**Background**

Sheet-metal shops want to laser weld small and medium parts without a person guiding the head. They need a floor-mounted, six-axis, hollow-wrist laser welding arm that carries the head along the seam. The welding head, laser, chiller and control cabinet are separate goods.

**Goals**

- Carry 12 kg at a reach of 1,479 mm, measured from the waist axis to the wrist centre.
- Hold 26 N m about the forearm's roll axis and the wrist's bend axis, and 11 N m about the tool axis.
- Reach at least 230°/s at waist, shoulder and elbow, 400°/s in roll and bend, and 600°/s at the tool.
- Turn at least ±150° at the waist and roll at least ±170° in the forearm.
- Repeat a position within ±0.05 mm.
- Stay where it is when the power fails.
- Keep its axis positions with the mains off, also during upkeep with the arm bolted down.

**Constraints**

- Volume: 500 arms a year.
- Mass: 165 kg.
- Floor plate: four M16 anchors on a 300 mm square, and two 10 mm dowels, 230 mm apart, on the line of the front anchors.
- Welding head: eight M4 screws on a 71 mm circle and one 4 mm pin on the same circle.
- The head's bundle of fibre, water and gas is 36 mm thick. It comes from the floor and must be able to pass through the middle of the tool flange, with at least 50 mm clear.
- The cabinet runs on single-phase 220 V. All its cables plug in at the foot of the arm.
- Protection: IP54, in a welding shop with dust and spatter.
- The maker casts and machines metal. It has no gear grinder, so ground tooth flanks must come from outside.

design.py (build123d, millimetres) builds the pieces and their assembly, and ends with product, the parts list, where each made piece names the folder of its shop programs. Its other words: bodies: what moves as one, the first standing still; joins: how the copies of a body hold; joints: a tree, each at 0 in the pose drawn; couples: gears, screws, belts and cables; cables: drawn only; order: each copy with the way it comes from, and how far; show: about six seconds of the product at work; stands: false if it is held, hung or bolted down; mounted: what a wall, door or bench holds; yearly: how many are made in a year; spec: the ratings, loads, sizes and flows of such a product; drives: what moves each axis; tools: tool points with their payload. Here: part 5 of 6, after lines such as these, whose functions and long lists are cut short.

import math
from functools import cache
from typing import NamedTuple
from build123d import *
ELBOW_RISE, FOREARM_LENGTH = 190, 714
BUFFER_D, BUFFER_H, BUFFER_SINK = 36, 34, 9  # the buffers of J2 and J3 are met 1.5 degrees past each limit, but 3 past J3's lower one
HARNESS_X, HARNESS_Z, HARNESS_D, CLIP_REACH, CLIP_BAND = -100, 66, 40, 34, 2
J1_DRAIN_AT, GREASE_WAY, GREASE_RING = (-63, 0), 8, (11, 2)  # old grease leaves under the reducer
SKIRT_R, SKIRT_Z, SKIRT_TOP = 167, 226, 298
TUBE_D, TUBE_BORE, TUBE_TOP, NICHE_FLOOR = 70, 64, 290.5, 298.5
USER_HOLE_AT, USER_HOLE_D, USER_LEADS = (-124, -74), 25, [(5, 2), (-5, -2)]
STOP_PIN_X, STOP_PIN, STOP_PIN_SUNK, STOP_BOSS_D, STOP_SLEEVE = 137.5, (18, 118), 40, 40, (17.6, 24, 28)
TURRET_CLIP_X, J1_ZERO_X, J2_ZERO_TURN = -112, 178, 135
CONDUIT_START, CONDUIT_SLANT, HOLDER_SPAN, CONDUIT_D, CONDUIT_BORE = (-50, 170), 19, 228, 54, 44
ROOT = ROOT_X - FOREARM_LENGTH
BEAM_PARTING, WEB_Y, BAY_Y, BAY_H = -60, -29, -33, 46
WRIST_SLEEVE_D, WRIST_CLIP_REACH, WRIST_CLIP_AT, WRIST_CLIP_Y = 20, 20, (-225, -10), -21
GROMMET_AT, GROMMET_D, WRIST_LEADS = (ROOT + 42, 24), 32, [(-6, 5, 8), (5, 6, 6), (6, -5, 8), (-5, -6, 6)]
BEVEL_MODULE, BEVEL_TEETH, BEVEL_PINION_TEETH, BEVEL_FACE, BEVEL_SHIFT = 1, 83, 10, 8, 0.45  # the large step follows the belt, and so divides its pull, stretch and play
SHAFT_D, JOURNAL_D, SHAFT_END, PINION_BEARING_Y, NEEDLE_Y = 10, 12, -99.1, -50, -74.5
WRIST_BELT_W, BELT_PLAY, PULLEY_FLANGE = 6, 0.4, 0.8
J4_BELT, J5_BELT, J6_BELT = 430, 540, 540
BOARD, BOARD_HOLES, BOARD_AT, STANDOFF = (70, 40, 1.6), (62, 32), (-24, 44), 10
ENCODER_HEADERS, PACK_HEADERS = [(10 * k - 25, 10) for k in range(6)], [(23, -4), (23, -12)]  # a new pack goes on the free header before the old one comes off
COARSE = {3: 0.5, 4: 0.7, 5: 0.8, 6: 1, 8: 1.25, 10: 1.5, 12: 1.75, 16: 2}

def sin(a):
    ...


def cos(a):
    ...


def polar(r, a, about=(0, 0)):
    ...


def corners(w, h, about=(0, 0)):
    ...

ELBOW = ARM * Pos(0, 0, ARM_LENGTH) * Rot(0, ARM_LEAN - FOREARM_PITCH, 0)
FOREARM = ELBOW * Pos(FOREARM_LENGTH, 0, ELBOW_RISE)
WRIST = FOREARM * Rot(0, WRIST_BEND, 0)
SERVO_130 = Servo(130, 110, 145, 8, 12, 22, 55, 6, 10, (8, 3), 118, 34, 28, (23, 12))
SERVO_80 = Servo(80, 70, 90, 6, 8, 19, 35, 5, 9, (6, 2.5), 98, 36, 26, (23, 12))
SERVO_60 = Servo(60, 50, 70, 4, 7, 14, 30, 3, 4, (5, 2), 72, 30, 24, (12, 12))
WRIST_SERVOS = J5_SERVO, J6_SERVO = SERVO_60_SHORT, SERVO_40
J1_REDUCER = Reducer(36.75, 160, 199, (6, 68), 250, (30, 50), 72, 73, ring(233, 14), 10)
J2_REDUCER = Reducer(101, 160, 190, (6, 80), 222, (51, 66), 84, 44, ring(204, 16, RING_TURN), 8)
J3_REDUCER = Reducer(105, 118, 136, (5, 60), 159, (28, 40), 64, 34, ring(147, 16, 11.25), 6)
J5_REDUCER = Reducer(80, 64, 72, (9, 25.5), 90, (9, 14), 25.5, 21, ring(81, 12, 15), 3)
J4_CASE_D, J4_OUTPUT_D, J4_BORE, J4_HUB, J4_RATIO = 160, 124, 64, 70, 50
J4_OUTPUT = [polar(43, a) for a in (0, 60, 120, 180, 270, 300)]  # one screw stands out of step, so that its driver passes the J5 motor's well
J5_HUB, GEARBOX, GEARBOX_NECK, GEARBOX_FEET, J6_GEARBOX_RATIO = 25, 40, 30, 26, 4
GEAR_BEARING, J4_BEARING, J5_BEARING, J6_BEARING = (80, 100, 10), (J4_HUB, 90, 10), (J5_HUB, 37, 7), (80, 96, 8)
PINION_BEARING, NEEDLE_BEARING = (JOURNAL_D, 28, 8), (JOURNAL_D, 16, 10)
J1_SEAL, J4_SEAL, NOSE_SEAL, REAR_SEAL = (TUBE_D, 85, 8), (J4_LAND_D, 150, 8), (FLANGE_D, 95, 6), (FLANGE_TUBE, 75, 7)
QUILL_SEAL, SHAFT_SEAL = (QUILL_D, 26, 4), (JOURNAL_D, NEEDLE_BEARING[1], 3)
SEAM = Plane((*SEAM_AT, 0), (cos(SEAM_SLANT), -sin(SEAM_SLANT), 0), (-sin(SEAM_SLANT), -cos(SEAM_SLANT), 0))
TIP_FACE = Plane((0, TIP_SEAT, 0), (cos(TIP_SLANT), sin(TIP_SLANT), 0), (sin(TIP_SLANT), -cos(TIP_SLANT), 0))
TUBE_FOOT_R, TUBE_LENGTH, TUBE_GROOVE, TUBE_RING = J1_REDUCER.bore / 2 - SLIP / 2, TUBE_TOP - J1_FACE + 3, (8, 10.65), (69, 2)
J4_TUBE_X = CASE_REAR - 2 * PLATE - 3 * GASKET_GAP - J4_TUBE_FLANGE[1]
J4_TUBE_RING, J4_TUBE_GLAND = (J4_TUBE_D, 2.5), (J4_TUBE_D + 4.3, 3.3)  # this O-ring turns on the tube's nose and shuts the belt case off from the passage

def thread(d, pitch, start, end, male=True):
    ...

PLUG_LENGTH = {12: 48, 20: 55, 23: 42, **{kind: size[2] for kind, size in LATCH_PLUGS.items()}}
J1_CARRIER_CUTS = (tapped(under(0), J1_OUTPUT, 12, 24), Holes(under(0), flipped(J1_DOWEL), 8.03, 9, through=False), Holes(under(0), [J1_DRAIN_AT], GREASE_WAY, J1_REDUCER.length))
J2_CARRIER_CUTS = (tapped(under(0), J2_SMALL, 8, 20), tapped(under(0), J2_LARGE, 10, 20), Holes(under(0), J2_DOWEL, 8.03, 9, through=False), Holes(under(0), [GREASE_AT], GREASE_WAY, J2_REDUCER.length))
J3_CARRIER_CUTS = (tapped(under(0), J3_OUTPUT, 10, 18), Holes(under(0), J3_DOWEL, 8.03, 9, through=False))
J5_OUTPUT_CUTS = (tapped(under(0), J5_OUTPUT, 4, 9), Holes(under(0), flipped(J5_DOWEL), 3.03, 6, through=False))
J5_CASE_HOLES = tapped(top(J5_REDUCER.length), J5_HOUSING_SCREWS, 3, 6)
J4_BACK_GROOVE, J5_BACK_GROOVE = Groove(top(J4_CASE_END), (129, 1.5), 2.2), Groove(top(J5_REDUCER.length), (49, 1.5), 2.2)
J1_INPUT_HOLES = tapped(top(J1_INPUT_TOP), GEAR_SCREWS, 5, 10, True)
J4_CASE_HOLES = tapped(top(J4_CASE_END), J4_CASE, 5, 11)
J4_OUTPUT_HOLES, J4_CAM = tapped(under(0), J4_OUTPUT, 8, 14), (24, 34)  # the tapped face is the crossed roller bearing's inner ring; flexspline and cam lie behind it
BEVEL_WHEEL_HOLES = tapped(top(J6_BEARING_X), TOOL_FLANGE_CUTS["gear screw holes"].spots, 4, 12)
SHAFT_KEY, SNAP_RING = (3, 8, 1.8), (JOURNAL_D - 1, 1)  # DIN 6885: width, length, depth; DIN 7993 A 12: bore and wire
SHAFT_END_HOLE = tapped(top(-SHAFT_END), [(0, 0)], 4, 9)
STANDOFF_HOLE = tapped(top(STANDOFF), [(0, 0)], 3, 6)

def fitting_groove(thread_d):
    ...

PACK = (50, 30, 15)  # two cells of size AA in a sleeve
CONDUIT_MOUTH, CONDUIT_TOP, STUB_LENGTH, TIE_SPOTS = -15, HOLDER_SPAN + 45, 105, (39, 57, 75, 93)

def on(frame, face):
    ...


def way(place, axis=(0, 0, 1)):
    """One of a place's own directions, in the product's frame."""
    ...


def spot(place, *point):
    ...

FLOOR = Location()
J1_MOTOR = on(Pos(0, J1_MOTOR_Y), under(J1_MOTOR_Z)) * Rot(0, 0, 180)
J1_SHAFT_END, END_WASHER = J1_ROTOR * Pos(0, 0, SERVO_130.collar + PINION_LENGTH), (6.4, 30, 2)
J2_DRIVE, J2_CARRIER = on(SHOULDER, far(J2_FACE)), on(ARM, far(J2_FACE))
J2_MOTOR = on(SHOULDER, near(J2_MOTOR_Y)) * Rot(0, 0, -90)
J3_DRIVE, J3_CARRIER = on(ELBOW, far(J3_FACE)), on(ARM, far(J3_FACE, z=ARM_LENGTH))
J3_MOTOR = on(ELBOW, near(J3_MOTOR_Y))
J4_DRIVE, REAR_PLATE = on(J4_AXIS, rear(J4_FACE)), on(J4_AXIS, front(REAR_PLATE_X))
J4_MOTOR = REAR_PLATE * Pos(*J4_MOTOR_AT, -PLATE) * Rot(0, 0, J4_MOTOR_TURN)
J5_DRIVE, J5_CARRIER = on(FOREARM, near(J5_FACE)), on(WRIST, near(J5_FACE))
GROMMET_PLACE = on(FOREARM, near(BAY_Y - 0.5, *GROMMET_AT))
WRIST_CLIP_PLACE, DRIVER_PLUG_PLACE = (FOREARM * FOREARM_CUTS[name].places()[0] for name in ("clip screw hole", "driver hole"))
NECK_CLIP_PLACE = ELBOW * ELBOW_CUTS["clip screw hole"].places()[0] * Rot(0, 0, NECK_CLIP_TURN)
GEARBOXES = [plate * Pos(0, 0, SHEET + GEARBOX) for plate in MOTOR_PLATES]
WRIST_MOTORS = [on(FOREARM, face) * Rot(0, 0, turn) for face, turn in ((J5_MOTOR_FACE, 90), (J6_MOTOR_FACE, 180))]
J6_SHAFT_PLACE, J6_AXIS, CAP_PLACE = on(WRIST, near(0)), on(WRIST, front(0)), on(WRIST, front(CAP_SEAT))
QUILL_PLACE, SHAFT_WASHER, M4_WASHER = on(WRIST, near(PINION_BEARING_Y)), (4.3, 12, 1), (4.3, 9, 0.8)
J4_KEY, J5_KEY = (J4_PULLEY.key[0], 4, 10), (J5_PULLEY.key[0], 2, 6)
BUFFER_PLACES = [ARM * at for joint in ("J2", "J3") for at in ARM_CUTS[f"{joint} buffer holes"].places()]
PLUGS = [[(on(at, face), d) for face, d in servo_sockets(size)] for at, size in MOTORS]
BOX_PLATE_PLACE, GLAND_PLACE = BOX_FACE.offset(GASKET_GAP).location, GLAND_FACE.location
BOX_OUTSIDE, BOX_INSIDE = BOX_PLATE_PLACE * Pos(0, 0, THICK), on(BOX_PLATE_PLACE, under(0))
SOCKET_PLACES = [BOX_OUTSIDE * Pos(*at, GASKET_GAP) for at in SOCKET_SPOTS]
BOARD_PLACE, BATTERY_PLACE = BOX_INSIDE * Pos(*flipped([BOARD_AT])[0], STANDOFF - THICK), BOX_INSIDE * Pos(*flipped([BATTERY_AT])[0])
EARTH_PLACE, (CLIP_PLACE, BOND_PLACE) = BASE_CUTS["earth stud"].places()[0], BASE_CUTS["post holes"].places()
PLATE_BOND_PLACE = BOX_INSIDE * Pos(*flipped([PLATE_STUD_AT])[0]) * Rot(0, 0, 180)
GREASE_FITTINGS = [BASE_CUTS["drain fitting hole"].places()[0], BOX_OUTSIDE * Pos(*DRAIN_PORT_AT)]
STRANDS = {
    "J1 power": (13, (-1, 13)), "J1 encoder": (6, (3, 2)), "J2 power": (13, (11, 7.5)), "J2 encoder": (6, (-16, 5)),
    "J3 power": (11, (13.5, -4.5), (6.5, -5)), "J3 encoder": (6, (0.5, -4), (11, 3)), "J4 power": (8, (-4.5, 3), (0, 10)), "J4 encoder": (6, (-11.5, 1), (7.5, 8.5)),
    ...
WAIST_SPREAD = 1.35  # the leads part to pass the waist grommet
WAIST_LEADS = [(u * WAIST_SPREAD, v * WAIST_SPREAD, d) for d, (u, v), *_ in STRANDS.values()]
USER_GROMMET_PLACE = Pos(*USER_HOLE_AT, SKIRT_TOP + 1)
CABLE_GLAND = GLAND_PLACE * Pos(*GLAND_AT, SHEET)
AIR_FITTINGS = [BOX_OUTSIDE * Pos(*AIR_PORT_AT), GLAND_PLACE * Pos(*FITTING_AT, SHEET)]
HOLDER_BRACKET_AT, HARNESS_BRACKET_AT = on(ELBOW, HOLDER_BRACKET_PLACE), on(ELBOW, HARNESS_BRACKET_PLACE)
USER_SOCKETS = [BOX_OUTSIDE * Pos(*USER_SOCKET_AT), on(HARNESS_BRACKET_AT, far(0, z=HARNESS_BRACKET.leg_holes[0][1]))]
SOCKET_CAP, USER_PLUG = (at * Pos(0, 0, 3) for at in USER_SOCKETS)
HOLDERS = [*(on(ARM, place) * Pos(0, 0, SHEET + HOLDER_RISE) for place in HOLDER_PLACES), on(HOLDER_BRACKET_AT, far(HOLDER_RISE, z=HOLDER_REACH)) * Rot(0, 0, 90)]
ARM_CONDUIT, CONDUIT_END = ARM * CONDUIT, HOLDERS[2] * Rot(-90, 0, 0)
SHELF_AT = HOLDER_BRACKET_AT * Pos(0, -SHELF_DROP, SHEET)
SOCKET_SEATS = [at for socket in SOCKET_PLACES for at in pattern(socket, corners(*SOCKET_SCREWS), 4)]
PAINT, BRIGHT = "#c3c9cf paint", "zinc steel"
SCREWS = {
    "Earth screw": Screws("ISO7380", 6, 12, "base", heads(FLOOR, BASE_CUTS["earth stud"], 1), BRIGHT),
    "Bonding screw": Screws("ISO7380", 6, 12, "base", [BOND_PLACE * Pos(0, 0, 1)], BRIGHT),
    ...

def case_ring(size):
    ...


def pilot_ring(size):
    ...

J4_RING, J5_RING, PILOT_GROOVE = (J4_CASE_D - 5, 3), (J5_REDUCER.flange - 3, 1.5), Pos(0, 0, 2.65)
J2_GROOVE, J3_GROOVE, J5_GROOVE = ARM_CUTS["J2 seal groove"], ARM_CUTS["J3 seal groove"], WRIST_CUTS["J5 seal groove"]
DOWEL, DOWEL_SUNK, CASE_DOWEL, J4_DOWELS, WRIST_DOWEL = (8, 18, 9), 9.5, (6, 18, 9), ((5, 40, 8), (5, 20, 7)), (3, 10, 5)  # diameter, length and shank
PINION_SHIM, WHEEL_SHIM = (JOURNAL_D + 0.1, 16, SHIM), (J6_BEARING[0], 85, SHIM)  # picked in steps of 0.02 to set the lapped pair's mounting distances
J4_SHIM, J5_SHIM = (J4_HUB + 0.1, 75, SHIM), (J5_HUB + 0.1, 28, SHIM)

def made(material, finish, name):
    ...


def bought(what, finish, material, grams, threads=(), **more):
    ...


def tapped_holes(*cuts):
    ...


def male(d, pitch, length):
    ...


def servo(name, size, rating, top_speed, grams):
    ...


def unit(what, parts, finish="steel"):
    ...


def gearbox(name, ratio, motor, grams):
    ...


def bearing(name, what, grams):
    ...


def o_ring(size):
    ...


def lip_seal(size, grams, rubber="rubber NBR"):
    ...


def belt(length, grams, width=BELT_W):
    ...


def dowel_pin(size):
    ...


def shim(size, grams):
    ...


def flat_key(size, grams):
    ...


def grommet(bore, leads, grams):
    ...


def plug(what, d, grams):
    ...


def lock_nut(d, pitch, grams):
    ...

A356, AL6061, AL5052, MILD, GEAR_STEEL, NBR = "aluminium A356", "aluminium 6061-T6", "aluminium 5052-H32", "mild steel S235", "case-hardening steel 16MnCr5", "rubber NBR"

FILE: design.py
PIECES = {
    **dict([made(A356, PAINT, "Base"), made("ductile iron", PAINT, "Turret"),
            *(made(A356, PAINT, name) for name in ("Upper arm", "Elbow housing", "Forearm", "Forearm cover", "Wrist body")),
            *(made(AL6061, PAINT, name) for name in ("Forearm flange", "Nose cap", "J4 rear plate", "J4 belt cover")),
            *(made(AL6061, "aluminium", name) for name in ("J4 pulley", "J4 drive pulley", "Wrist drive pulley", "J5 pulley")),
            *(made(AL5052, PAINT, name) for name in ("Tip cover", "Side cover", "Sole cover")),
            *(made(MILD, PAINT, name) for name in ("Connector plate", "Gland plate", "Zero block", "Holder bracket", "Cable shelf", "Harness bracket")),
            *(made(MILD, BRIGHT, name) for name in ("Holder plate", "J4 motor plate", "Wrist motor plate", "Motor clamp", "J6 flange disc")),
            *(made(GEAR_STEEL, "steel", name) for name in ("Centre gear", "J1 pinion")),
            *(made("alloy steel 42CrMo4", finish, name) for name, finish in (("Tool flange", "nickel"), ("J6 quill", "steel"), ("Stop pin", "blackened steel"))),
            *(made(NBR, "black rubber", name) for name in ("Box gasket", "Sole gasket", "Cover gasket", "Tip gasket", "Side gasket", "Nose gasket", "J4 plate gasket", "J4 cover gasket", "J4 tube gasket")),
            *(made("steel C45", "steel", name) for name in ("J1 cable tube", "J4 bearing housing", "J5 bearing housing", "J6 drive pulley", "J6 pulley")),
            made("acetal (POM)", "white plastic", "J4 cable tube"), made("foam", "black rubber", "J4 motor gasket"), made("FR4", "green plastic", "Battery board")]),
    **servo("Large", SERVO_130, "2 kW 6.4 N m", 5000, (5000, 1900, 1200, 300)),
    **servo("J3", SERVO_80, "1 kW 3.2 N m", 5000, (2100, 750, 600, 150)),
    **servo("J4", SERVO_60, "400 W 1.27 N m", 6000, (950, 350, 300, 100)),
    **servo("Wrist", J5_SERVO, "200 W 0.64 N m", 6500, (610, 220, 270, 100)),
    **servo("J6", J6_SERVO, "100 W 0.32 N m", 6500, (370, 130, 140, 50)),
    **unit(f"hollow cycloidal reducer, size 100C, {J1_REDUCER.ratio}:1", [("J1 case", 8000, ()), ("J1 carrier", 9700, tapped_holes(*J1_CARRIER_CUTS)), ("J1 input", 1800, J1_INPUT_HOLES.threads())]),
    **unit(f"cycloidal reducer, size 80E, {J2_REDUCER.ratio}:1", [("J2 case", 4700, ()), ("J2 carrier", 7700, tapped_holes(*J2_CARRIER_CUTS)), ("J2 input", 700, ())], PAINT),
    **unit(f"cycloidal reducer, size 42N, {J3_REDUCER.ratio}:1", [("J3 case", 2000, ()), ("J3 carrier", 4000, tapped_holes(*J3_CARRIER_CUTS)), ("J3 input", 300, ())], PAINT),
    **unit(f"strain wave reducer, {J4_BORE} bore, {J4_RATIO}:1, with crossed roller bearing and inner lip seal, greased for life",
           [("J4 case", 1700, J4_CASE_HOLES.threads()), ("J4 output", 1750, J4_OUTPUT_HOLES.threads()), ("J4 wave generator", 450, ())]),
    **unit(f"high-torque strain wave reducer, size 20, {J5_REDUCER.ratio}:1, 44 N m rated, 96 peak, with crossed roller bearing for 187 N m of tilt, greased for life",
           [("J5 case", 330, J5_CASE_HOLES.threads()), ("J5 output", 260, tapped_holes(*J5_OUTPUT_CUTS)), ("J5 wave generator", 70, ())]),
    **gearbox("J5", 1, J5_SERVO, (460, 90)),
    **gearbox("J6", J6_GEARBOX_RATIO, J6_SERVO, (330, 50)),
    "Bevel wheel": bought(f"hardened bevel gear of a lapped pair, module {BEVEL_MODULE}, {BEVEL_TEETH} teeth", "steel", "steel", 420, BEVEL_WHEEL_HOLES.threads()),
    "Bevel pinion": bought(f"hardened bevel gear of a lapped pair, module {BEVEL_MODULE}, {BEVEL_PINION_TEETH} teeth, on its ground shaft", "steel", "steel", 50, SHAFT_END_HOLE.threads()),
    "Snap ring": bought(f"round wire snap ring DIN 7993 A {JOURNAL_D}", "blackened steel", "spring steel", 0.2),
    **bearing("Gear bearing", "ball bearing 6816, {} x {} x {}".format(*GEAR_BEARING), 150),
    **bearing("J6 bearing", "crossed roller bearing 8008, {} x {} x {}".format(*J6_BEARING), 110),
    **{f"Pinion bearing {side} ring": {"bought": "BEARING 6001"} for side in ("inner", "outer")},
    **{f"J5 bearing {side} ring": {"bought": "BEARING 6805"} for side in ("inner", "outer")},  # 2RZ, with non-contact seals
    **bearing("J4 bearing", "ball bearing 6814-2RZ with non-contact seals, {} x {} x {}".format(*J4_BEARING), 135),
    "Needle bearing": bought("drawn cup needle roller bearing HK 1210, {} x {} x {}".format(*NEEDLE_BEARING), "steel", "steel", 4.6),
    "J4 belt": belt(J4_BELT, 15), "J5 belt": belt(J5_BELT, 14, WRIST_BELT_W), "J6 belt": belt(J6_BELT, 14, WRIST_BELT_W),
    "J1 seal": lip_seal(J1_SEAL, 25), "J4 seal": lip_seal(J4_SEAL, 65), "Nose seal": lip_seal(NOSE_SEAL, 15), "Rear seal": lip_seal(REAR_SEAL, 15),
    "Quill seal": lip_seal(QUILL_SEAL, 1.8, "rubber FKM"), "Shaft seal": lip_seal(SHAFT_SEAL, 0.7),
    "J4 housing O-ring": o_ring(J4_BACK_GROOVE.size), "J5 housing O-ring": o_ring(J5_BACK_GROOVE.size),
    "J1 O-ring": o_ring(case_ring(J1_REDUCER)), "J2 O-ring": o_ring(case_ring(J2_REDUCER)), "J3 O-ring": o_ring(case_ring(J3_REDUCER)), "J4 O-ring": o_ring(J4_RING),
    "J5 O-ring": o_ring(J5_RING), "Tube O-ring": o_ring(TUBE_RING), "J4 tube O-ring": o_ring(J4_TUBE_RING), "Grease way O-ring": o_ring(GREASE_RING),
    "J2 output O-ring": o_ring(J2_GROOVE.size), "J3 output O-ring": o_ring(J3_GROOVE.size), "J5 output O-ring": o_ring(J5_GROOVE.size),
    **{f"{name} O-ring": o_ring(fitting_groove(d).size) for name, d in (("Socket", 20), ("Fitting", 12), ("Gland", 25))},
    "Large motor O-ring": o_ring(pilot_ring(SERVO_130)), "J3 motor O-ring": o_ring(pilot_ring(SERVO_80)),
    "Dowel": dowel_pin(DOWEL), "Case dowel": dowel_pin(CASE_DOWEL), "J4 output dowel": dowel_pin(J4_DOWELS[0]), "J4 case dowel": dowel_pin(J4_DOWELS[1]), "Wrist dowel": dowel_pin(WRIST_DOWEL),
    "Holder nut": {"bought": "ISO4032 M6"}, "Clamp washer": {"bought": "ISO7089 M4"}, "Bonding stud": {"bought": "STUD M6x12"}, "Bonding nut": {"bought": "ISO4032 M6"},
    "Battery stud": {"bought": "STUD M3x10"}, "Battery nut": {"bought": "ISO4032 M3"}, "Sealing washer": {"bought": "NYLON M4"},
    "Standoff": bought(f"blind self-clinching standoff M3 x {STANDOFF}", BRIGHT, "steel", 0.7, STANDOFF_HOLE.threads()),
    "Anchor screw": bought("floor anchor M16, class 12.9, with socket head", "blackened steel", "steel", 75),
    "Buffer": bought(f"polyurethane buffer {BUFFER_D} x {BUFFER_H} on a steel sleeve", "black rubber", "TPU", 50),
    "Stop sleeve": bought("polyurethane buffer sleeve {} x {} x {}".format(*STOP_SLEEVE), "black rubber", "TPU", 8),
    "Shaft key": bought("parallel key DIN 6885 A {0} x {0} x {1}".format(*SHAFT_KEY), "steel", "steel", 0.7),
    "J4 key": flat_key(J4_KEY, 1.9), "J5 key": flat_key(J5_KEY, 0.3),
    "Pinion shim": shim(PINION_SHIM, 0.4), "Wheel shim": shim(WHEEL_SHIM, 2.5), "J4 shim": shim(J4_SHIM, 2.2), "J5 shim": shim(J5_SHIM, 0.5),
    "Pinion washer": bought("large washer {} x {} x {}".format(*END_WASHER), BRIGHT, "steel", 10),
    "Shaft washer": bought("large washer {} x {} x {}".format(*SHAFT_WASHER), BRIGHT, "steel", 0.8),
    "Harness clip": bought(f"cushioned P-clip DIN 3016, {HARNESS_D} x 20", BRIGHT, "steel", 45),
    "Wrist clip": bought(f"cushioned P-clip DIN 3016, {WRIST_SLEEVE_D} x 15", BRIGHT, "steel", 16),
    "Driver plug": bought("headless screw plug DIN 906 M12 x 1.5, precoated with sealing thread lock DIN 267-27", PAINT, "steel", 7, male(12, 1.5, 10)),
    "Grease plug": bought("screw plug DIN 908 M10 x 1 with captive seal", PAINT, "steel", 8, male(10, 1, 8)),
    **{name: bought("headless screw plug M6, precoated with sealing thread lock DIN 267-27", PAINT, "steel", 1.5, male(6, COARSE[6], 8)) for name in ("Drain plug", "Wrist grease plug")},
    "Power socket": bought("heavy-duty bulkhead socket, size 10B with two levers, keyed, 6 poles 40 A, 25 poles 10 A and earth, 250 V", "grey paint", "aluminium", 180),
    "Encoder socket": bought("heavy-duty bulkhead socket, size 10B with two levers, keyed, 42 poles 10 A", "grey paint", "aluminium", 160),
    "Socket gasket": bought("flange gasket for a size 10B bulkhead socket", "black rubber", NBR, 2),
    "User socket": bought("panel socket M20, keyed, 12 poles 5 A", "nickel", "zinc", 35, [*male(20, 1.5, 9), thread(20, 1, (0, 0, 3), (0, 0, 10))]),
    "Socket cap": plug("sealing cap M20", 20, 12),
    "User plug": plug("cable plug M20, keyed, 12 poles 5 A", 20, 70),
    "Power plug": plug("motor plug M23, keyed, 6 poles 30 A 630 V", 23, 90),
    "Small power plug": plug("motor plug M12, M-coded, 6 poles 8 A 630 V", 12, 30),
    "Encoder plug": plug("signal plug M12, A-coded, 8 poles 2 A", 12, 25),
    "Latching plug": bought("latching motor plug, keyed, two rows of 3 pitch, 6 poles 5 A 250 V", "black plastic", "PA6", 1.5),
    "Latching encoder plug": bought("latching signal plug, keyed, two rows of 2 pitch, 10 poles 2 A", "white plastic", "PA6", 0.9),
    **{name: bought("bulkhead push-in fitting M12 x 1 for 8 hose", "brass", "brass", 30, male(12, 1, 9)) for name in ("Air fitting", "Grease fitting")},
    "Blanking plug": bought("blanking plug for a push-in fitting, 8", "black plastic", "PA6", 1.5),
    "Cable gland": bought("cable gland M25 x 1.5", "light grey plastic", "PA6", 25, male(25, 1.5, 9)),
    "Waist grommet": grommet(TUBE_D + 2, WAIST_LEADS, 42), "User grommet": grommet(USER_HOLE_D, USER_LEADS, 5), "Lead grommet": grommet(GROMMET_D, WRIST_LEADS, 8),
    "Socket nut": lock_nut(20, 1.5, 6), "Fitting nut": lock_nut(12, 1, 4), "Gland nut": lock_nut(25, 1.5, 9),
    "Earth terminal": bought("ring terminal M6, 6 mm2", "tin", "copper", 3),
    "Battery pack": bought("lithium thionyl chloride battery pack 3.6 V 5.2 Ah, sleeved, with plug", "blue plastic", "PVC", 38),
    "Battery holder": bought("snap-in holder for a pack of two AA", "black plastic", "PA6", 8),
    "Holder foot": bought(f"two-part conduit clip, {CONDUIT_D}", "black plastic", "PA6", 70),
    "Holder cap": bought(f"two-part conduit clip, {CONDUIT_D}", "black plastic", "PA6", 60),
    "Arm conduit": bought(f"corrugated conduit {CONDUIT_D} x {CONDUIT_TOP - CONDUIT_MOUTH}", "black plastic", "PA6", 85),
    "Conduit end": bought(f"corrugated conduit {CONDUIT_D} x {STUB_LENGTH - CONDUIT_MOUTH}", "black plastic", "PA6", 35),
    "Cable tie": bought("cable tie 4.8 x 200", "light grey plastic", "PA6", 1.3),
    "Handling sheet": bought("document pocket with tie strap", "white plastic", "PVC", 25, flexible=True),
    **{name: {"bought": f"{s.standard} M{s.m}x{s.length}", "finish": s.finish} for name, s in SCREWS.items()},
}


def copies(*names):
    """A name without a number stands for its first copy, a screw's name for all of them."""
    return [copy for name in names for copy in ([name] if name[0] == "@" or name not in PIECES else numbered(name, 1, len(SCREWS[name].places) if name in SCREWS else 1))]


def numbered(name, first, last):
    return [f"{name}-{k}" for k in range(first, last + 1)]


def casing(name, k=1):
    return [f"{name} {part}-{k}" for part in ("stator", "brake", "encoder")]


BODIES = {
    "base": ["Base"],
    "turret": ["Turret", "J1 case", "J1 O-ring", "Gear bearing outer ring", "J1 seal", *casing("Large"), *casing("Large", 2), *numbered("Large motor O-ring", 1, 2), "Gland plate", "Cable gland",
               "Gland O-ring", "Gland nut", "Air fitting-2", "Fitting O-ring-2", "Fitting nut-2", "Waist grommet", "User grommet", "Grease plug-1", *numbered("Grease plug", 4, 5), "J2 case", "J2 O-ring",
               *numbered("Power plug", 1, 2), *numbered("Encoder plug", 1, 2), *numbered("Case dowel", 1, 2), "Stop pin", "Stop sleeve", "Harness clip-2"],
    "upper arm": ["Upper arm", "J2 carrier", "J3 carrier", *numbered("Dowel", 2, 3), *numbered("Grease plug", 2, 3), "J2 output O-ring", "J3 output O-ring", "Grease way O-ring", *numbered("Holder plate", 1, 2),
                  *numbered("Holder foot", 1, 2), *numbered("Holder cap", 1, 2), "Arm conduit", "Handling sheet", *numbered("Buffer", 1, len(BUFFER_PLACES))],
    "elbow": ["Elbow housing", "J3 case", "J3 O-ring", *casing("J3"), "J3 motor O-ring", "Holder bracket", "Cable shelf", "Holder foot-3", "Holder cap-3", *numbered("Holder nut", 1, 2), "Conduit end",
              *numbered("Cable tie", 1, len(TIE_SPOTS)), "Harness bracket", "User socket-2", "Socket O-ring-2", "Socket nut-2", "User plug", "J4 case", "J4 O-ring", "J4 seal", "J4 belt", "J4 rear plate",
              "J4 cable tube", "J4 motor plate", *casing("J4"), "Grease plug-6", "Power plug-3", "Small power plug-1", *numbered("Encoder plug", 3, 4), "Case dowel-3", "J4 case dowel",
              "J4 bearing housing", "J4 housing O-ring", *numbered("J4 bearing outer ring", 1, 2), "J4 belt cover", "J4 plate gasket", "J4 cover gasket", "J4 tube gasket", "J4 motor gasket",
              "Wrist clip-2"],
    "forearm": ["Forearm", "Forearm flange", "J4 output", "Forearm cover", "Drain plug", "Lead grommet", *numbered("Wrist motor plate", 1, 2), "J5 gearbox case", "J6 gearbox case", *casing("Wrist"), *casing("J6"),
                "Motor clamp", "Clamp washer", "J5 belt", "J6 belt", "J5 case", "J5 O-ring", "Cover gasket", "Tip gasket", "Tip cover", "J4 output dowel", "Wrist dowel-1",
                *numbered("Latching plug", 1, 2), *numbered("Latching encoder plug", 1, 2),
                "J5 bearing housing", "J5 housing O-ring", *numbered("J5 bearing outer ring", 1, 2), "J4 tube O-ring", "Driver plug", "Wrist clip"],
    "wrist": ["Wrist body", "J5 output", "J5 output O-ring", "Nose gasket", "Pinion bearing outer ring", "J6 bearing outer ring", "Rear seal", "Nose seal", "Nose cap", "Side gasket", "Side cover",
              "Wrist dowel-2", "J6 quill", "Needle bearing", "Shaft seal", *numbered("Wrist grease plug", 1, 2)],
    "flange": ["Tool flange", "Bevel wheel", "Wheel shim", "J6 bearing inner ring"],
    "J1 input": ["J1 input", "Centre gear", "Gear bearing inner ring"],
    "J1 rotor": ["Large rotor-1", "J1 pinion", "Pinion washer"],
    "J2 rotor": ["Large rotor-2", "J2 input"],
    "J3 rotor": ["J3 rotor", "J3 input"],
    "J4 input": ["J4 wave generator", "J4 pulley", "J4 key", "J4 shim", *numbered("J4 bearing inner ring", 1, 2)],
    "J4 rotor": ["J4 rotor", "J4 drive pulley"],
    "J5 input": ["J5 wave generator", "J5 pulley", "J5 key", "J5 shim", "Quill seal", *numbered("J5 bearing inner ring", 1, 2)],
    "J5 gearbox": ["J5 gearbox output", "Wrist drive pulley"],
    "J5 rotor": ["Wrist rotor-1", "J5 gearbox input"],
    "J6 shaft": ["Bevel pinion", "Shaft key", "Shaft washer", "Snap ring", "Pinion shim", "J6 pulley", "Pinion bearing inner ring"],
    "J6 gearbox": ["J6 gearbox output", "J6 drive pulley", "J6 flange disc"],
    "J6 rotor": ["J6 rotor", "J6 gearbox input"],
}


def hinge(name, carrier, body, place, limits=None, pose=0):
    return {"name": name, "type": "hinge", "on": carrier, "moves": body, "at": spot(place, 0, 0, 0), "axis": way(place), **({"range": [a - pose for a in limits]} if limits else {})}


def spindle(name, carrier, place):
    return hinge(name, carrier, name, place)


def geared(follows, drive, ratio, *between_parts, **more):
    return {"follows": follows, "drive": drive, "ratio": ratio, "between": copies(*between_parts), **more}


def belted(follows, drive, belt_copy, *pulleys):
    return {"follows": follows, "drive": drive, "between": copies(*pulleys), "belt": belt_copy}


def drive(joint, motor, k, rated, peak, speed, **more):
    return {"joint": joint, "by": [f"{motor} stator-{k}", f"{motor} rotor-{k}"], "rated": rated, "peak": peak, "speed": speed, "brake": True, **more}


def put(place, travel, *names):
    """They come from the place's +Z, or from its -Z if travel is negative."""
    return {"put": copies(*names), "from": way(place, (0, 0, math.copysign(1, travel))), "travel": abs(travel)}


def start(*names):
    return {"put": copies(*names)}


def drive_in(name, travel=150):
    return put(SCREWS[name].places[0], travel, name)


def group(name, *steps):
    return {"group": name, "steps": list(steps)}


def laid(how, *names):
    return {"put": copies(*names), "in_place": how}


def whole_motor(name, k=1):
    return [*casing(name, k), f"{name} rotor-{k}"]


def rings(name, k=1):
    return f"{name} inner ring-{k}", f"{name} outer ring-{k}"


def key_in(place, travel, name):
    """A key comes along its shaft and drops into its seat, which looks toward the place's +X."""
    return {"put": copies(name), "path": [[3 * c for c in way(place, (1, 0, 0))], [travel * c for c in way(place)]]}


def output_screw(k, y):
    """It comes in from the side, into the motor bay or the cable channel, and then along the forearm."""
    return {"put": [f"J4 output screw-{k}"], "path": [[200 * c for c in way(FOREARM, (1, 0, 0))], [0, -120 if y < BAY_Y else 120, 0]]}


def wrist_drive(k, name, *pulley_steps):
    axis, motor = f"J{4 + k}", WRIST_MOTORS[k - 1]
    return group(f"{axis} drive", start(f"{axis} gearbox case", f"{axis} gearbox input", f"{axis} gearbox output"),
                 put(motor, -80, *whole_motor(name)), drive_in(f"{axis} motor screw"), put(motor, -40, f"Latching plug-{k}", f"Latching encoder plug-{k}"),
                 put(GEARBOXES[k - 1], -30, f"Wrist motor plate-{k}"), drive_in(f"{axis} gearbox screw"), *pulley_steps)


ORDER = [
    start("Base"), put(FLOOR, 200, "J1 cable tube", "Dowel-1", "Grease way O-ring-2"), put(FLOOR, 160, "Tube O-ring"),
    group("J1 drive", start("J1 case", "J1 carrier", "J1 input"), put(FLOOR, 80, "J1 O-ring"), put(FLOOR, 60, "Centre gear"), drive_in("Centre gear screw"), put(FLOOR, 40, *rings("Gear bearing"))),
    group("waist", start("Turret"), put(FLOOR, -120, "J1 seal", "Case dowel-1", "Stop pin"), put(FLOOR, -60, "Stop sleeve"), put(FLOOR, -120, "@J1 drive"), drive_in("J1 case screw"),
          put(FLOOR, 300, "Grease plug-1", "Grease plug-4"), put(J2_MOTOR, -100, "Grease plug-5"), put(J2_DRIVE, -100, "Case dowel-2")),
    put(FLOOR, 200, "@waist"), drive_in("J1 carrier screw"),
    {"put": copies("Waist grommet"), "path": [[0, 0, 14], [-200, 0, 0]]}, put(FLOOR, 60, "User grommet", "Harness clip-2"), drive_in("Turret clip screw"),
    put(FLOOR, -150, "Fitting O-ring-3"), put(FLOOR, -150, "Grease fitting-1"),
    put(FLOOR, -120, "Harness clip-1", "Earth terminal-2"), drive_in("Harness clip screw"), drive_in("Bonding screw"),
    put(FLOOR, -30, "Sole gasket"), put(FLOOR, -30, "Sole cover"), drive_in("Sole cover screw"),
    *({"put": [f"Anchor screw-{k}"], "path": [[0, 0, 40], [x, y, 0]]} for k, (x, y) in enumerate(corners(160, 160), 1)),
    group("J1 motor", start(*whole_motor("Large")), put(J1_MOTOR, 80, "Large motor O-ring-1"), put(J1_MOTOR, 80, "J1 pinion"), put(J1_MOTOR, 30, "Pinion washer"), drive_in("Pinion screw")),
    put(FLOOR, 340, "@J1 motor"), drive_in("J1 motor screw", 280),
    group("J2 drive", start("J2 case", "J2 carrier"), put(J2_DRIVE, 60, "J2 O-ring")),
    put(J2_DRIVE, -160, "@J2 drive"), drive_in("J2 case screw"),
    group("J2 motor", start(*whole_motor("Large", 2)), put(J2_MOTOR, 80, "Large motor O-ring-2"), put(J2_MOTOR, 80, "J2 input"), drive_in("J2 draw bolt")),
    put(J2_MOTOR, -300, "@J2 motor"), drive_in("J2 motor screw", 280),
    group("arm", start("Upper arm"), put(J2_DRIVE, 120, *numbered("Dowel", 2, 3), "J2 output O-ring", "J3 output O-ring", "Grease way O-ring-1", *numbered("Buffer", 1, len(BUFFER_PLACES))),
          drive_in("Buffer screw")),
    put(J2_DRIVE, -160, "@arm"), drive_in("M8 cluster screw"), drive_in("M10 cluster screw"), put(J2_DRIVE, -120, "Grease plug-2"),
    group("pinion shaft", start("Bevel pinion"), put(J6_SHAFT_PLACE, 60, "Pinion shim"), put(J6_SHAFT_PLACE, 60, *rings("Pinion bearing")), put(J6_SHAFT_PLACE, 50, "Snap ring")),
    group("quill", start("J6 quill"), put(QUILL_PLACE, 30, "Needle bearing"), put(QUILL_PLACE, 30, "Shaft seal"), put(QUILL_PLACE, -70, "@pinion shaft")),
    group("flange", start("Tool flange"), put(J6_AXIS, -110, *rings("J6 bearing")), put(J6_AXIS, -110, "Wheel shim"), put(J6_AXIS, -110, "Bevel wheel"), drive_in("Bevel wheel screw")),
    group("cap", start("Nose cap"), put(J6_AXIS, 20, "Nose seal"), put(J6_AXIS, -20, "Nose gasket")),
    group("J5 housing", start("J5 bearing housing"), *(put(J5_DRIVE, 30, *rings("J5 bearing", k)) for k in (1, 2))),
    group("J5 gearing", start("J5 case", "J5 output", "J5 wave generator"), put(J5_DRIVE, -30, "Quill seal"), put(J5_DRIVE, 30, "J5 housing O-ring"), put(J5_DRIVE, 40, "@J5 housing"),
          drive_in("J5 housing screw"), put(J5_DRIVE, 30, "J5 shim"), key_in(J5_DRIVE, 30, "J5 key"), put(J5_DRIVE, 30, "J5 pulley"), drive_in("J5 set screw", 60), put(J5_DRIVE, 40, "J5 O-ring")),
    group("wrist body", start("Wrist body"), put(J6_AXIS, 140, "Rear seal"), put(J5_DRIVE, 20, "J5 output O-ring", "Wrist dowel-2"), put(J5_DRIVE, 60, "@quill"), drive_in("Quill screw"),
          put(WRIST, 30, "Wrist grease plug-1"), put(WRIST, -30, "Wrist grease plug-2")),
    wrist_drive(1, "Wrist", put(GEARBOXES[0], 50, "Wrist drive pulley"), drive_in("J5 drive set screw", 40)),
    wrist_drive(2, "J6", put(GEARBOXES[1], 50, "J6 drive pulley")),
    group("J4 gearing", start("J4 case", "J4 output", "J4 wave generator"), put(J4_DRIVE, -30, "J4 seal"), put(J4_DRIVE, 90, "J4 O-ring")),
    group("J4 housing", start("J4 bearing housing"), *(put(J4_DRIVE, 40, *rings("J4 bearing", k)) for k in (1, 2))),

    group("forearm", start("Forearm"), put(J4_DRIVE, 40, "J4 output dowel"), put(J4_DRIVE, 50, "Forearm flange"), drive_in("Root screw"), put(J4_DRIVE, 30, "J4 tube O-ring"),
          put(J4_DRIVE, 40, "@J4 gearing"), *(output_screw(k, y) for k, (y, _) in enumerate(J4_OUTPUT, 1)), put(DRIVER_PLUG_PLACE, 30, "Driver plug"),
          put(J5_DRIVE, -200, "Wrist dowel-1"), put(J5_DRIVE, -200, "@J5 gearing"), drive_in("J5 case screw"), put(J5_DRIVE, -200, "@wrist body"), drive_in("J5 output screw"),
          key_in(J6_SHAFT_PLACE, 60, "Shaft key"), put(J5_DRIVE, 60, "J6 pulley"), put(J5_DRIVE, 60, "Shaft washer"), drive_in("Shaft end screw"),
          put(J6_AXIS, 140, "@flange"), put(J6_AXIS, 60, "@cap"), drive_in("Nose cap screw"),
          put(J5_DRIVE, -40, "Side gasket"), put(J5_DRIVE, -40, "Side cover"), drive_in("Side cover screw"),
          put(J5_DRIVE, 140, "Lead grommet"), {"put": ["@J6 drive"], "path": [way(GEARBOXES[1], (0, -12, 0)), way(GEARBOXES[1], (0, 0, 140))]},
          put(J5_DRIVE, 140, "@J5 drive"), laid("threaded", "J5 belt"), laid("threaded", "J6 belt"), put(GEARBOXES[1], 20, "J6 flange disc"), drive_in("J6 drive end screw"),
          drive_in("Wrist slide screw"), put(J5_DRIVE, 80, "Motor clamp"), put(J5_DRIVE, 80, "Clamp washer"), drive_in("Motor clamp screw"),
          put(on(FOREARM, SEAM), 80, "Cover gasket"), put(on(FOREARM, SEAM), 80, "Forearm cover"), drive_in("Forearm cover screw"),
          put(on(FOREARM, TIP_FACE), 60, "Tip gasket"), put(on(FOREARM, TIP_FACE), 60, "Tip cover"), drive_in("Tip cover screw"), put(FOREARM, -40, "Drain plug"),
          put(WRIST_CLIP_PLACE, 60, "Wrist clip"), drive_in("Wrist clip screw"),
          put(J4_DRIVE, 50, "J4 housing O-ring"), put(J4_DRIVE, 50, "@J4 housing"), put(J4_DRIVE, 30, "J4 shim"), key_in(J4_DRIVE, 30, "J4 key"), put(J4_DRIVE, 40, "J4 pulley"), drive_in("J4 set screw", 100)),
    group("J4 motor", start(*whole_motor("J4")), put(J4_MOTOR, 50, "J4 motor plate"), drive_in("J4 motor screw"), put(J4_MOTOR, 50, "J4 motor gasket"),
          put(J4_MOTOR, 50, "J4 rear plate"), drive_in("J4 slide screw"), put(J4_MOTOR, 50, "J4 drive pulley"), drive_in("J4 drive set screw", 80)),
    group("J3 drive", start("J3 case", "J3 carrier"), put(J3_DRIVE, 60, "J3 O-ring")),
    group("J3 motor", start(*whole_motor("J3")), put(J3_MOTOR, 60, "J3 motor O-ring"), put(J3_MOTOR, 60, "J3 input"), drive_in("J3 draw bolt")),
    group("elbow", start("Elbow housing"), put(J4_DRIVE, -80, "J4 case dowel"), put(J4_DRIVE, -140, "@forearm"), drive_in("J4 case screw"),
          put(J4_DRIVE, 60, "J4 belt"), put(J4_DRIVE, 60, "J4 plate gasket"), put(J4_DRIVE, 100, "@J4 motor"), drive_in("Rear plate screw"),
          put(J4_DRIVE, 200, "J4 cover gasket"), put(J4_DRIVE, 200, "J4 belt cover"), drive_in("Belt cover screw"), put(J4_DRIVE, 140, "J4 tube gasket"), put(J4_DRIVE, 140, "J4 cable tube"), drive_in("J4 tube screw"),
          put(J3_DRIVE, -60, "Case dowel-3"), put(J3_DRIVE, -120, "@J3 drive"), drive_in("J3 case screw"), put(J3_MOTOR, -60, "Grease plug-6"), put(J3_MOTOR, -220, "@J3 motor"),
          drive_in("J3 motor screw", 220), drive_in("Lifting point screw"), drive_in("Upper lug screw")),
    put(J3_DRIVE, 60, "@elbow"), drive_in("J3 carrier screw"), put(J3_DRIVE, -120, "Grease plug-3"),
    put(HOLDERS[0], 60, *numbered("Holder plate", 1, 2)), put(HOLDERS[0], 60, *numbered("Holder foot", 1, 2)), put(HOLDERS[0], 80, "Arm conduit"), put(HOLDERS[0], 80, *numbered("Holder cap", 1, 2)),
    drive_in("Arm holder screw"),
    group("elbow holder", start("Holder bracket"), put(HOLDERS[2], 60, "Holder foot-3"), put(HOLDERS[2], 60, "Conduit end"), put(HOLDERS[2], 60, "Holder cap-3"), drive_in("Elbow holder screw"),
          put(HOLDERS[2], -30, *numbered("Holder nut", 1, 2)),
          laid("tied", *numbered("Cable tie", 1, len(TIE_SPOTS)))),
    put(HOLDER_BRACKET_AT, 300, "@elbow holder"), put(HOLDER_BRACKET_AT, 300, "Cable shelf"), drive_in("Holder bracket screw", 300),
    put(NECK_CLIP_PLACE, 100, "Wrist clip-2"), drive_in("Neck clip screw"),
    group("user bracket", start("Harness bracket"), put(USER_SOCKETS[1], 30, "Socket O-ring-2"), put(USER_SOCKETS[1], 30, "User socket-2"), put(USER_SOCKETS[1], -30, "Socket nut-2")),
    put(HARNESS_BRACKET_AT, 60, "@user bracket"), drive_in("Harness bracket screw", 60), put(USER_PLUG, 30, "User plug"),
    *(put(pair[0][0], 30, f"Power plug-{k}", f"Encoder plug-{k}") for k, pair in enumerate(PLUGS[:3], 1)), put(J4_MOTOR, -30, "Small power plug-1", "Encoder plug-4"),
    group("gland plate", start("Gland plate"), put(GLAND_PLACE, 30, "Gland O-ring", "Fitting O-ring-2"),
          put(GLAND_PLACE, 30, "Cable gland", "Air fitting-2"), put(GLAND_PLACE, -30, "Gland nut", "Fitting nut-2")),
    put(GLAND_PLACE, 80, "@gland plate"), drive_in("Gland plate screw"),
    group("connector plate", start("Connector plate"), put(BOX_OUTSIDE, 30, *numbered("Standoff", 1, 4), *numbered("Battery stud", 1, 2), "Bonding stud"),
          put(BOX_OUTSIDE, 30, *numbered("Socket gasket", 1, 2), "Socket O-ring-1", "Fitting O-ring-1", "Fitting O-ring-4"),
          put(BOX_OUTSIDE, 50, "Power socket", "Encoder socket", "User socket-1", "Air fitting-1", "Grease fitting-2"),
          put(BOX_OUTSIDE, 50, *numbered("Sealing washer", 1, len(SOCKET_SEATS))), drive_in("Socket screw"),
          put(BOX_INSIDE, 40, "Socket nut-1", "Fitting nut-1", "Fitting nut-3", "Earth terminal-3", "Battery holder"), put(BOX_INSIDE, 40, "Bonding nut", *numbered("Battery nut", 1, 2)),
          put(BOX_INSIDE, 40, "Battery board"), drive_in("Board screw"), put(BOX_INSIDE, 40, "Battery pack")),
    put(BOX_OUTSIDE, 40, "Box gasket"), put(BOX_OUTSIDE, 60, "@connector plate"), drive_in("Connector plate screw"), put(BOX_OUTSIDE, 40, "Socket cap", "Blanking plug"),
    put(SCREWS["Zero block screw"].places[0], 60, "Zero block"), drive_in("Zero block screw"), put(FLOOR, 60, "Earth terminal-1"), drive_in("Earth screw", 60),
    laid("tied", "Handling sheet"),
]


# ================================================================ harness
def passing(body, frame, *points):
    """Points of a cable's way in a link's frame; a point of six numbers also gives the cable's heading there."""
    return [(body, Vector(spot(frame, *p[:3])), Vector(way(frame, p[3:])).normalized() if p[3:] else None) for p in points]


def headed(path):
    """Where no heading is given, the cable heads from the point before to the point after."""
    steps = [(b[1] - a[1]).normalized() for a, b in zip(path, path[1:])]
    return [(body, at, heading or (into + out).normalized()) for (body, at, heading), into, out in zip(path, steps[:1] + steps, steps + steps[-1:])]


def backward(path):
    return [(body, at, heading and -heading) for body, at, heading in path[::-1]]


def laid_up(path, u, v):
    """A strand of a bundle: it keeps its place beside the bundle's middle line. Where the bundle starts, u lies toward +X."""
    path, strand = headed(path), []
    side = (Vector(1, 0, 0) - path[0][2] * path[0][2].X).normalized()
    for (_, _, before), (body, at, heading) in zip(path[:1] + path, path):
        side -= (before + heading) * (side.dot(heading) / (1 + before.dot(heading)))
        strand.append((body, at + side * u + heading.cross(side) * v, heading))
    return strand


def cable(d, finish, *paths):
    return {"d": d, "finish": finish, "through": [[body, [round(c, 2) for c in at], [round(c, 3) for c in heading]] for body, at, heading in headed([p for path in paths for p in path])]}


def into_plug(body, place, d):
    return passing(body, place, (0, 0, PLUG_LENGTH[d], 0, 0, -1))


def tie_round(body, centre, axis, radius):
    hoop = Plane(centre, z_dir=axis).location
    return cable(3.5, "black plastic", passing(body, hoop, *((*polar(radius, a), 0, *polar(1, a + 90), 0) for a in range(0, 361, 60))))


# J1's twist goes into a loose turn of the bundle on the base's floor: 980 lie free between Harness clip-1 and Waist grommet-1, 171 degrees a metre
WAIST_Z, CLIP_Z, LOOP_R, LOOP_BEND, LOOP_Z = NICHE_FLOOR - 2, SKIRT_TOP - 1.5 + HARNESS_D / 2 + CLIP_BAND, 130, 54, 30
J1_LOOP = [*passing("turret", FLOOR, (0, 0, WAIST_Z - 60, 0, 0, -1)),
           *passing("base", FLOOR, (0, 0, LOOP_Z + LOOP_BEND, 0, 0, -1), (*polar(LOOP_BEND, 120), LOOP_Z, *polar(1, 120), 0), (-23, 107, LOOP_Z, 0.6, 0.8, 0),
                    *((*polar(LOOP_R, a), LOOP_Z, *polar(1, a - 90), 0) for a in (75, 24, -27, -78)), (-37, -64, 50, 0.2, 1, 0.25), (HARNESS_X + 10, 0, HARNESS_Z, -1, 0, 0), (HARNESS_X - 12, 0, HARNESS_Z, -1, 0, 0))]
# Behind the clip the power leads make a service turn in the box one way, and the others the other way: the connector plate comes 130 out, still wired, for a new battery
POWER_TURN = passing("base", FLOOR, (-182, 28, 48, -0.7, 0.6, -0.3), (-224, 68, 72, -0.3, 0.2, 0.9), (-209, 59, 135, 0.6, -0.6, 0.5), (-194, -1, 143, -0.2, -0.9, -0.4))
SIGNAL_TURN = passing("base", FLOOR, (-183, -43, 38, -0.4, -0.9, 0.2), (-187, -68, 72, 0.3, 0.1, 1), (-183, -24, 110, -0.3, 0.9, 0))
NICHE = passing("turret", FLOOR, (0, 0, NICHE_FLOOR, 0, 0, 1), (-44, 0, 343, -1, 0, 0), (TURRET_CLIP_X, 0, CLIP_Z, -1, 0, 0))
SLEEVE = [*passing("turret", FLOOR, (-172, -52, 344), (-152, -118, 356), (-88, -160, 347), (-10, -196, 330), (70, -215, 305), (112, -220, 254), (165, -245, 232), (196, -272, 264), (146, -276, 312)),
          *passing("upper arm", FLOOR, (84, -276, 356)), *passing("upper arm", ARM_CONDUIT, (0, 0, CONDUIT_MOUTH - 4, 0, 0, 1))]
# The loop over the elbow is 630 long. Its ends lie furthest apart at J3 = 55, where it needs 565 on bends of three diameters
ELBOW_LOOP = [*passing("upper arm", ARM_CONDUIT, (0, 0, CONDUIT_TOP, 0, 0, 1)), *passing("upper arm", FLOOR, (-342, -252, 706), (-439, -194, 745)),
              *passing("elbow", FLOOR, (-454, -143, 838), (-372, -118, 898)),
              *passing("elbow", CONDUIT_END, (0, 0, STUB_LENGTH, 0, 0, -1))]
CLEAR_SLEEVE = [*passing("elbow", CONDUIT_END, (0, 0, CONDUIT_MOUTH - 4, 0, 0, -1)), *passing("elbow", SHELF_AT, (62, 44, 50), (104, 18, 20))]
ARM_RUN = [*SLEEVE, *ELBOW_LOOP, *CLEAR_SLEEVE, *passing("elbow", ELBOW, (290, -36, -20, -0.1, 0.92, -0.38))]
# The wrist's leads go on in a sleeve of their own. J4's twist goes into a slack loop behind the elbow and a straight run on the axis: 1085 lie free between
# Wrist clip-2 and Wrist clip-1, 175 degrees a metre. Past that clip the leads turn back to their grommet
IN_CLIP, WRIST_LOOP_X, WRIST_LOOP_Z, RETURN_R = (0, WRIST_CLIP_REACH, WRIST_SLEEVE_D / 2 + CLIP_BAND), -100, 55, 34
WRIST_LOOP_R, RETURN_Z = (ELBOW_RISE - WRIST_LOOP_Z) / 2, WRIST_CLIP_AT[1] - WRIST_CLIP_REACH + RETURN_R
WRIST_RUN = [*passing("elbow", ELBOW, (270, 8, -31, -0.62, 0.75, 0.2), (223, 35, -7, -0.76, 0.26, 0.6)), *passing("elbow", NECK_CLIP_PLACE, (*IN_CLIP, -1, 0, 0)),
             *passing("elbow", ELBOW, (110, 42, WRIST_LOOP_Z, -1, 0, 0), (WRIST_LOOP_X, 42, WRIST_LOOP_Z, -1, 0, 0),
                      *((WRIST_LOOP_X - WRIST_LOOP_R * sin(a), 21 + 21 * cos(a), WRIST_LOOP_Z + WRIST_LOOP_R * (1 - cos(a))) for a in (45, 90, 135)),
                      (WRIST_LOOP_X, 0, ELBOW_RISE, 1, 0, 0), (J4_TUBE_X, 0, ELBOW_RISE, 1, 0, 0)),
             *passing("forearm", FOREARM, (ROOT + 20, 0, 0, 1, 0, 0)), *passing("forearm", WRIST_CLIP_PLACE * Pos(*IN_CLIP), (-10, 0, 0, 1, 0, 0), (10, 0, 0, 1, 0, 0))]
WRIST_RETURN = passing("forearm", FOREARM, *((WRIST_CLIP_AT[0] + 20 + RETURN_R * sin(a), -11, RETURN_Z - RETURN_R * cos(a), cos(a), 0, sin(a)) for a in (45, 90, 135, 180)),
                       (GROMMET_AT[0] + 44, 12, GROMMET_AT[1] + 2, -1, 0, 0))
POWER, SIGNAL, EARTH, HOSE = "black rubber", "dark grey rubber", "#b9a23c plastic", "blue plastic"


def from_socket(k, u, v):
    return passing("base", SOCKET_PLACES[k], (u, v, -18, 0, 0, -1))


def from_board(k):
    return passing("base", BOARD_PLACE, (*ENCODER_HEADERS[k], BOARD[2] + 5, 0, 0, 1))


def from_fitting(place):
    return passing("base", place, (0, 0, -9, 0, 0, -1))


def down_the_skirt(k):
    return passing("turret", USER_GROMMET_PLACE, (*USER_LEADS[k], -2, 0, 0, -1))


def lead(name, finish, socket, *onward):
    """From its socket in the base through each bundle that it runs in, and onward."""
    d, (u, v), *places = STRANDS[name]
    waist = passing("turret", FLOOR, (u * WAIST_SPREAD, v * WAIST_SPREAD, WAIST_Z, 0, 0, 1))
    bundles = [laid_up(run, *place) for run, place in zip((ARM_RUN, WRIST_RUN + WRIST_RETURN), places)]
    in_base = laid_up(J1_LOOP, u, -v) + laid_up(POWER_TURN if finish == POWER else SIGNAL_TURN, u, v)
    return cable(d, finish, socket, backward(in_base), waist, laid_up(NICHE, u, v)[1:], *bundles, *onward)


def motor_leads(axis, *branches):
    """The power and brake cable from the first socket and the encoder cable from the second."""
    return [lead(f"J{axis} {kind}", finish, from_socket(k, 16 * (axis % 2) - 8, 18 * ((axis - 1) // 2) - 18), *branch)
            for k, (kind, finish, branch) in enumerate(zip(("power", "encoder"), (POWER, SIGNAL), branches))]


def plugged(axis, body, frame, *ways):
    return motor_leads(axis, *((passing(body, frame, *points), into_plug(body, *plug_place)) for points, plug_place in zip(ways, PLUGS[axis - 1])))


def wrist_leads(axis):
    """Each cable's jacket ends in Lead grommet-1, which grips it; its cores go on to the plug."""
    holes_used = WRIST_LEADS[2 * axis - 10:2 * axis - 8]
    jackets = motor_leads(axis, *([passing("forearm", GROMMET_PLACE, (u, v, -7, 0, 0, 1), (u, v, 2.5, 0, 0, 1))] for u, v, _ in holes_used))
    cores = [cable(3.5, finish, passing("forearm", GROMMET_PLACE, (u, v, 2.5, 0, 0, 1)), into_plug("forearm", *plug_place)) for (u, v, _), finish, plug_place in zip(holes_used, (POWER, SIGNAL), PLUGS[axis - 1])]
    return jackets + cores


# Supply, from the controller's cabinet (220 V single phase; its two-channel stop circuit opens the amplifiers' contactors and the brake rail):
#   motor rails     six amplifiers, 3 x 220 V: J1 and J2 10 A rated, 30 A peak; J3 5.5 A, 17 A; J4 2.8 A, 6.8 A; J5 1.5 A, 3.8 A; J6 1.1 A, 1.9 A
#   brake rail      24 V, 3.5 A, one output an axis: J1 and J2 0.9 A; J3 0.5 A; J4 0.35 A; J5 and J6 0.3 A
#   encoder rail    5 V, 0.9 A, with one RS-485 input an axis
#   backup rail     3.6 V, 0.3 mA, from Battery pack-1 on either of two headers, each with its fuse and diode on Battery board-1, to the encoder socket
# Each motor and its brake: amplifier and brake output, Power socket-1, one screened cable (J1, J2 4 x 2.5 mm2; J3 4 x 1; J4 to J6 4 x 0.5; a pair for the brake), its plug.
# J1 and J2 take the 40 A poles, J3 two 10 A poles a phase, and the brakes share one return. Each cable earths its motor; the socket's earth is bonded to the base and to the connector plate.
# Each encoder: input, Encoder socket-1, one screened cable of three pairs, its plug. The stop button is on the pendant; the arm has no fan and no other sensor.
# The bundle is clamped by Harness clip-1 in the base and by Harness clip-2 on the turret. J1 and J2 leads leave it behind that clip, J3 and J4 leads at the cable shelf.
CABLES = [
    *plugged(1, "turret", FLOOR, [(-168, 46, 345), (-172, 96, 400)], [(-160, 36, 320), (-182, 90, 385), (-165, 118, 450)]),
    *plugged(2, "turret", FLOOR, [(-165, 18, 372), (-110, 38, 418), (-10, 40, 400), (76, 46, 345), (134, 80, 304, 2, 1, 0)], [(-150, 24, 345), (-100, 44, 385), (0, 46, 372), (84, 48, 328), (124, 100, 305)]),
    *plugged(3, "elbow", ELBOW, [(250, 20, -52), (186, 66, -34)], [(250, 26, -62), (186, 80, -46), (130, 126, -14)]),
    *plugged(4, "elbow", ELBOW, [(250, 16, -42), (170, 54, -6), (50, 60, 50), (-37, 60, 43, -1, 0, 0), (-71, 60, 77, 0, 0, 1)], [(246, 28, -38), (170, 64, -8), (50, 72, 50), (-37, 76, 62, -1, 0, 0), (-70, 78, 96, 0, 0, 1)]),
    *wrist_leads(5), *wrist_leads(6),
    *(cable(2.5, "red plastic", from_board(k), passing("base", FLOOR, (-205, 8 * k - 34, 72 + 3 * k)), passing("base", SOCKET_PLACES[1], (5 * k - 12.5, 28, -18, 0, 0, 1))) for k in range(6)),
    *(cable(1.4, finish, passing("base", BATTERY_PLACE, (-18, 7 * side, 2 + PACK[2], 0, 0, 1)), passing("base", BOARD_PLACE, (PACK_HEADERS[0][0] + side, PACK_HEADERS[0][1], BOARD[2] + 5, 0, 0, -1)))
      for side, finish in ((-1, "red plastic"), (1, "black plastic"))),
    lead("elbow user", SIGNAL, from_fitting(USER_SOCKETS[0]), passing("elbow", ELBOW, (276, -2, -12), (256, 2, 26), (250, 30, 56, 0, 1, 0), (250, 60, 26, 0, 0, -1)), passing("elbow", USER_SOCKETS[1], (0, 0, -9, 0, 0, 1))),
    lead("air", HOSE, from_fitting(AIR_FITTINGS[0]), passing("turret", FLOOR, (-136, -38, 328, 0.3, -1, 0)), down_the_skirt(0), passing("turret", FLOOR, (-102, -104, 256)), passing("turret", AIR_FITTINGS[1], (0, 0, -9, 0, 0, 1))),
    lead("gland user", SIGNAL, from_fitting(USER_SOCKETS[0]), passing("turret", FLOOR, (-139, -44, 325, 0.2, -1, 0.1)), down_the_skirt(1), passing("turret", CABLE_GLAND, (0, 0, -9, 0, 0, 1))),
    cable(8, "white plastic", passing("base", GREASE_FITTINGS[0], (0, 0, 20, 0, 0, 1)), passing("base", FLOOR, (-58, -34, 82, 0.15, -1, 0), (-54, -84, 88), (-86, -112, 98), (-122, -84, 106), (-140, -26, 98), (-190, -4, 84)),
          backward(from_fitting(GREASE_FITTINGS[1]))),
    cable(4.5, EARTH, from_socket(0, -8, 28), passing("base", FLOOR, *((-230 + 21 * sin(a), -66 + a / 20, 66 + 21 * cos(a), cos(a), 0.1, -sin(a)) for a in range(45, 406, 90)), (-180, -32, 74)),
          passing("base", BOND_PLACE, (-21, 0, 3.4, 1, 0, 0))),
    cable(4.5, EARTH, from_socket(0, 8, 28), passing("base", BOX_INSIDE, (-22, 4, 40), (-8, -10, 22)), passing("base", PLATE_BOND_PLACE, (-21, 0, 3.4, 1, 0, 0))),
    cable(36, "grey fabric", SLEEVE),
    cable(CONDUIT_D - 4, "black plastic", ELBOW_LOOP),
    cable(32, "white plastic", CLEAR_SLEEVE),
    cable(WRIST_SLEEVE_D, "grey fabric", WRIST_RUN),
    # The laser's fibre, water and gas, from the floor over the elbow; the chiller and the head at its ends are left off
    cable(36, "grey fabric", passing("base", FLOOR, (175, -290, 20), (156, -290, 169)), passing("turret", FLOOR, (143, -296, 253), (110, -312, 316)),
          passing("upper arm", FLOOR, (33, -314, 362), (-51, -300, 413), (-122, -285, 478), (-222, -262, 528), (-315, -245, 598), (-425, -200, 672), (-495, -135, 780)),
          passing("elbow", FLOOR, (-465, -86, 878), (-385, -73, 918), (-300, -88, 920)), passing("elbow", ELBOW, (180, -105, 217), (226, -109, 203), (264, -100, 210))),
    # The user cable in its hose and the welding lead with its sleeve and lug, both free for the user to connect; the earth lead
    cable(17, "dark grey rubber", passing("turret", CABLE_GLAND, (0, 0, -9, 0, 0, 1), (0, 0, 30, 0, 0, 1)), passing("turret", FLOOR, (-98, -212, 226), (-62, -214, 172), (-16, -256, 116), (46, -300, 152), (73, -300, 227), (84, -282, 312)),
          passing("upper arm", FLOOR, (10, -232, 372), (-110, -190, 406), (-221, -170, 422), (-289, -170, 428), (-347, -170, 450), (-381, -170, 490), (-376, -176, 534), (-330, -225, 574))),
    cable(15, "dark grey rubber", passing("upper arm", FLOOR, (-90, -240, 430)), passing("turret", FLOOR, (-39, -215, 349), (-1, -215, 289), (33, -215, 232))),
    cable(20, "black rubber", passing("turret", FLOOR, (33, -215, 232), (47, -215, 191))),
    cable(15, "tin", passing("turret", FLOOR, (47, -215, 191), (53, -215, 174))),
    cable(5, "tin", passing("turret", FLOOR, (51, -215, 174), (61, -215, 153))),
    cable(4.5, "#b9a23c plastic", passing("base", EARTH_PLACE, (-21, 0, 3.4, -1, 0, 0), (-50, -6, 0), (-80, -4, -9), (-100, 12, -21))),
    tie_round("turret", (112, -292, 327), (-0.7, 0, 0.7), 38),
    tie_round("upper arm", (-134, -283, 486), (-0.8, 0.15, 0.55), 19.5),
    *(tie_round("elbow", spot(SHELF_AT, x, y, z), way(SHELF_AT, (1, -0.6, -0.7)), 17.5) for x, y, z in ((84, 29, 34), (96, 22, 26))),
]

product = {
    "name": "Six-axis hollow-wrist laser welding arm",
    "yearly": 500,
    "pieces": PIECES,
    "bodies": {body: copies(*names, *(name for name, s in SCREWS.items() if s.body == body)) for body, names in BODIES.items()},

    "joins": [[*copies(a, b), how] for a, b, how in [
        ("Dowel-1", "Base", "press"), ("Dowel-2", "Upper arm", "press"), ("Dowel-3", "Upper arm", "press"),
        ("Case dowel-1", "Turret", "press"), ("Case dowel-2", "Turret", "press"), ("Case dowel-3", "Elbow housing", "press"), ("J4 case dowel", "Elbow housing", "press"),
        ("J4 output dowel", "Forearm", "press"), ("Wrist dowel-1", "Forearm", "press"), ("Wrist dowel-2", "Wrist body", "press"),
        ("Stop pin", "Turret", "press"), ("Stop sleeve", "Stop pin", "press"), ("Blanking plug", "Grease fitting-2", "press"),
        ("J1 seal", "Turret", "press"), ("J4 seal", "J4 case", "press"), ("Rear seal", "Wrist body", "press"), ("Nose seal", "Nose cap", "press"),
        ("Quill seal", "J5 wave generator", "press"), ("Shaft seal", "J6 quill", "press"), ("Needle bearing", "J6 quill", "press"),
        *((f"{axis} bearing outer ring-{k}", f"{axis} bearing housing", "press") for axis in ("J4", "J5") for k in (1, 2)),
        ("J6 pulley", "Bevel pinion", "press"), ("Snap ring", "Bevel pinion", "snap"),
        ("Gear bearing inner ring", "Centre gear", "press"), ("Waist grommet", "Turret", "press"), ("User grommet", "Turret", "press"), ("Lead grommet", "Forearm", "press"),
        *((f"{name}-{k}", encoder, "snap") for name in ("Latching plug", "Latching encoder plug") for k, encoder in enumerate(("Wrist encoder", "J6 encoder"), 1)),
        ("Battery pack", "Battery holder", "snap"),
        *((clinched, "Connector plate", "press") for clinched in (*numbered("Standoff", 1, 4), *numbered("Battery stud", 1, 2), "Bonding stud")),  # clinched: the sheet flows into a groove under a flush head
        *((tie, "Conduit end", "tie") for tie in numbered("Cable tie", 1, len(TIE_SPOTS))), ("Handling sheet", "Arm conduit", "tie"),
        ("Holder cap-1", "Arm conduit", "clamp"), ("Holder cap-2", "Arm conduit", "clamp"), ("Holder cap-3", "Conduit end", "clamp")]],
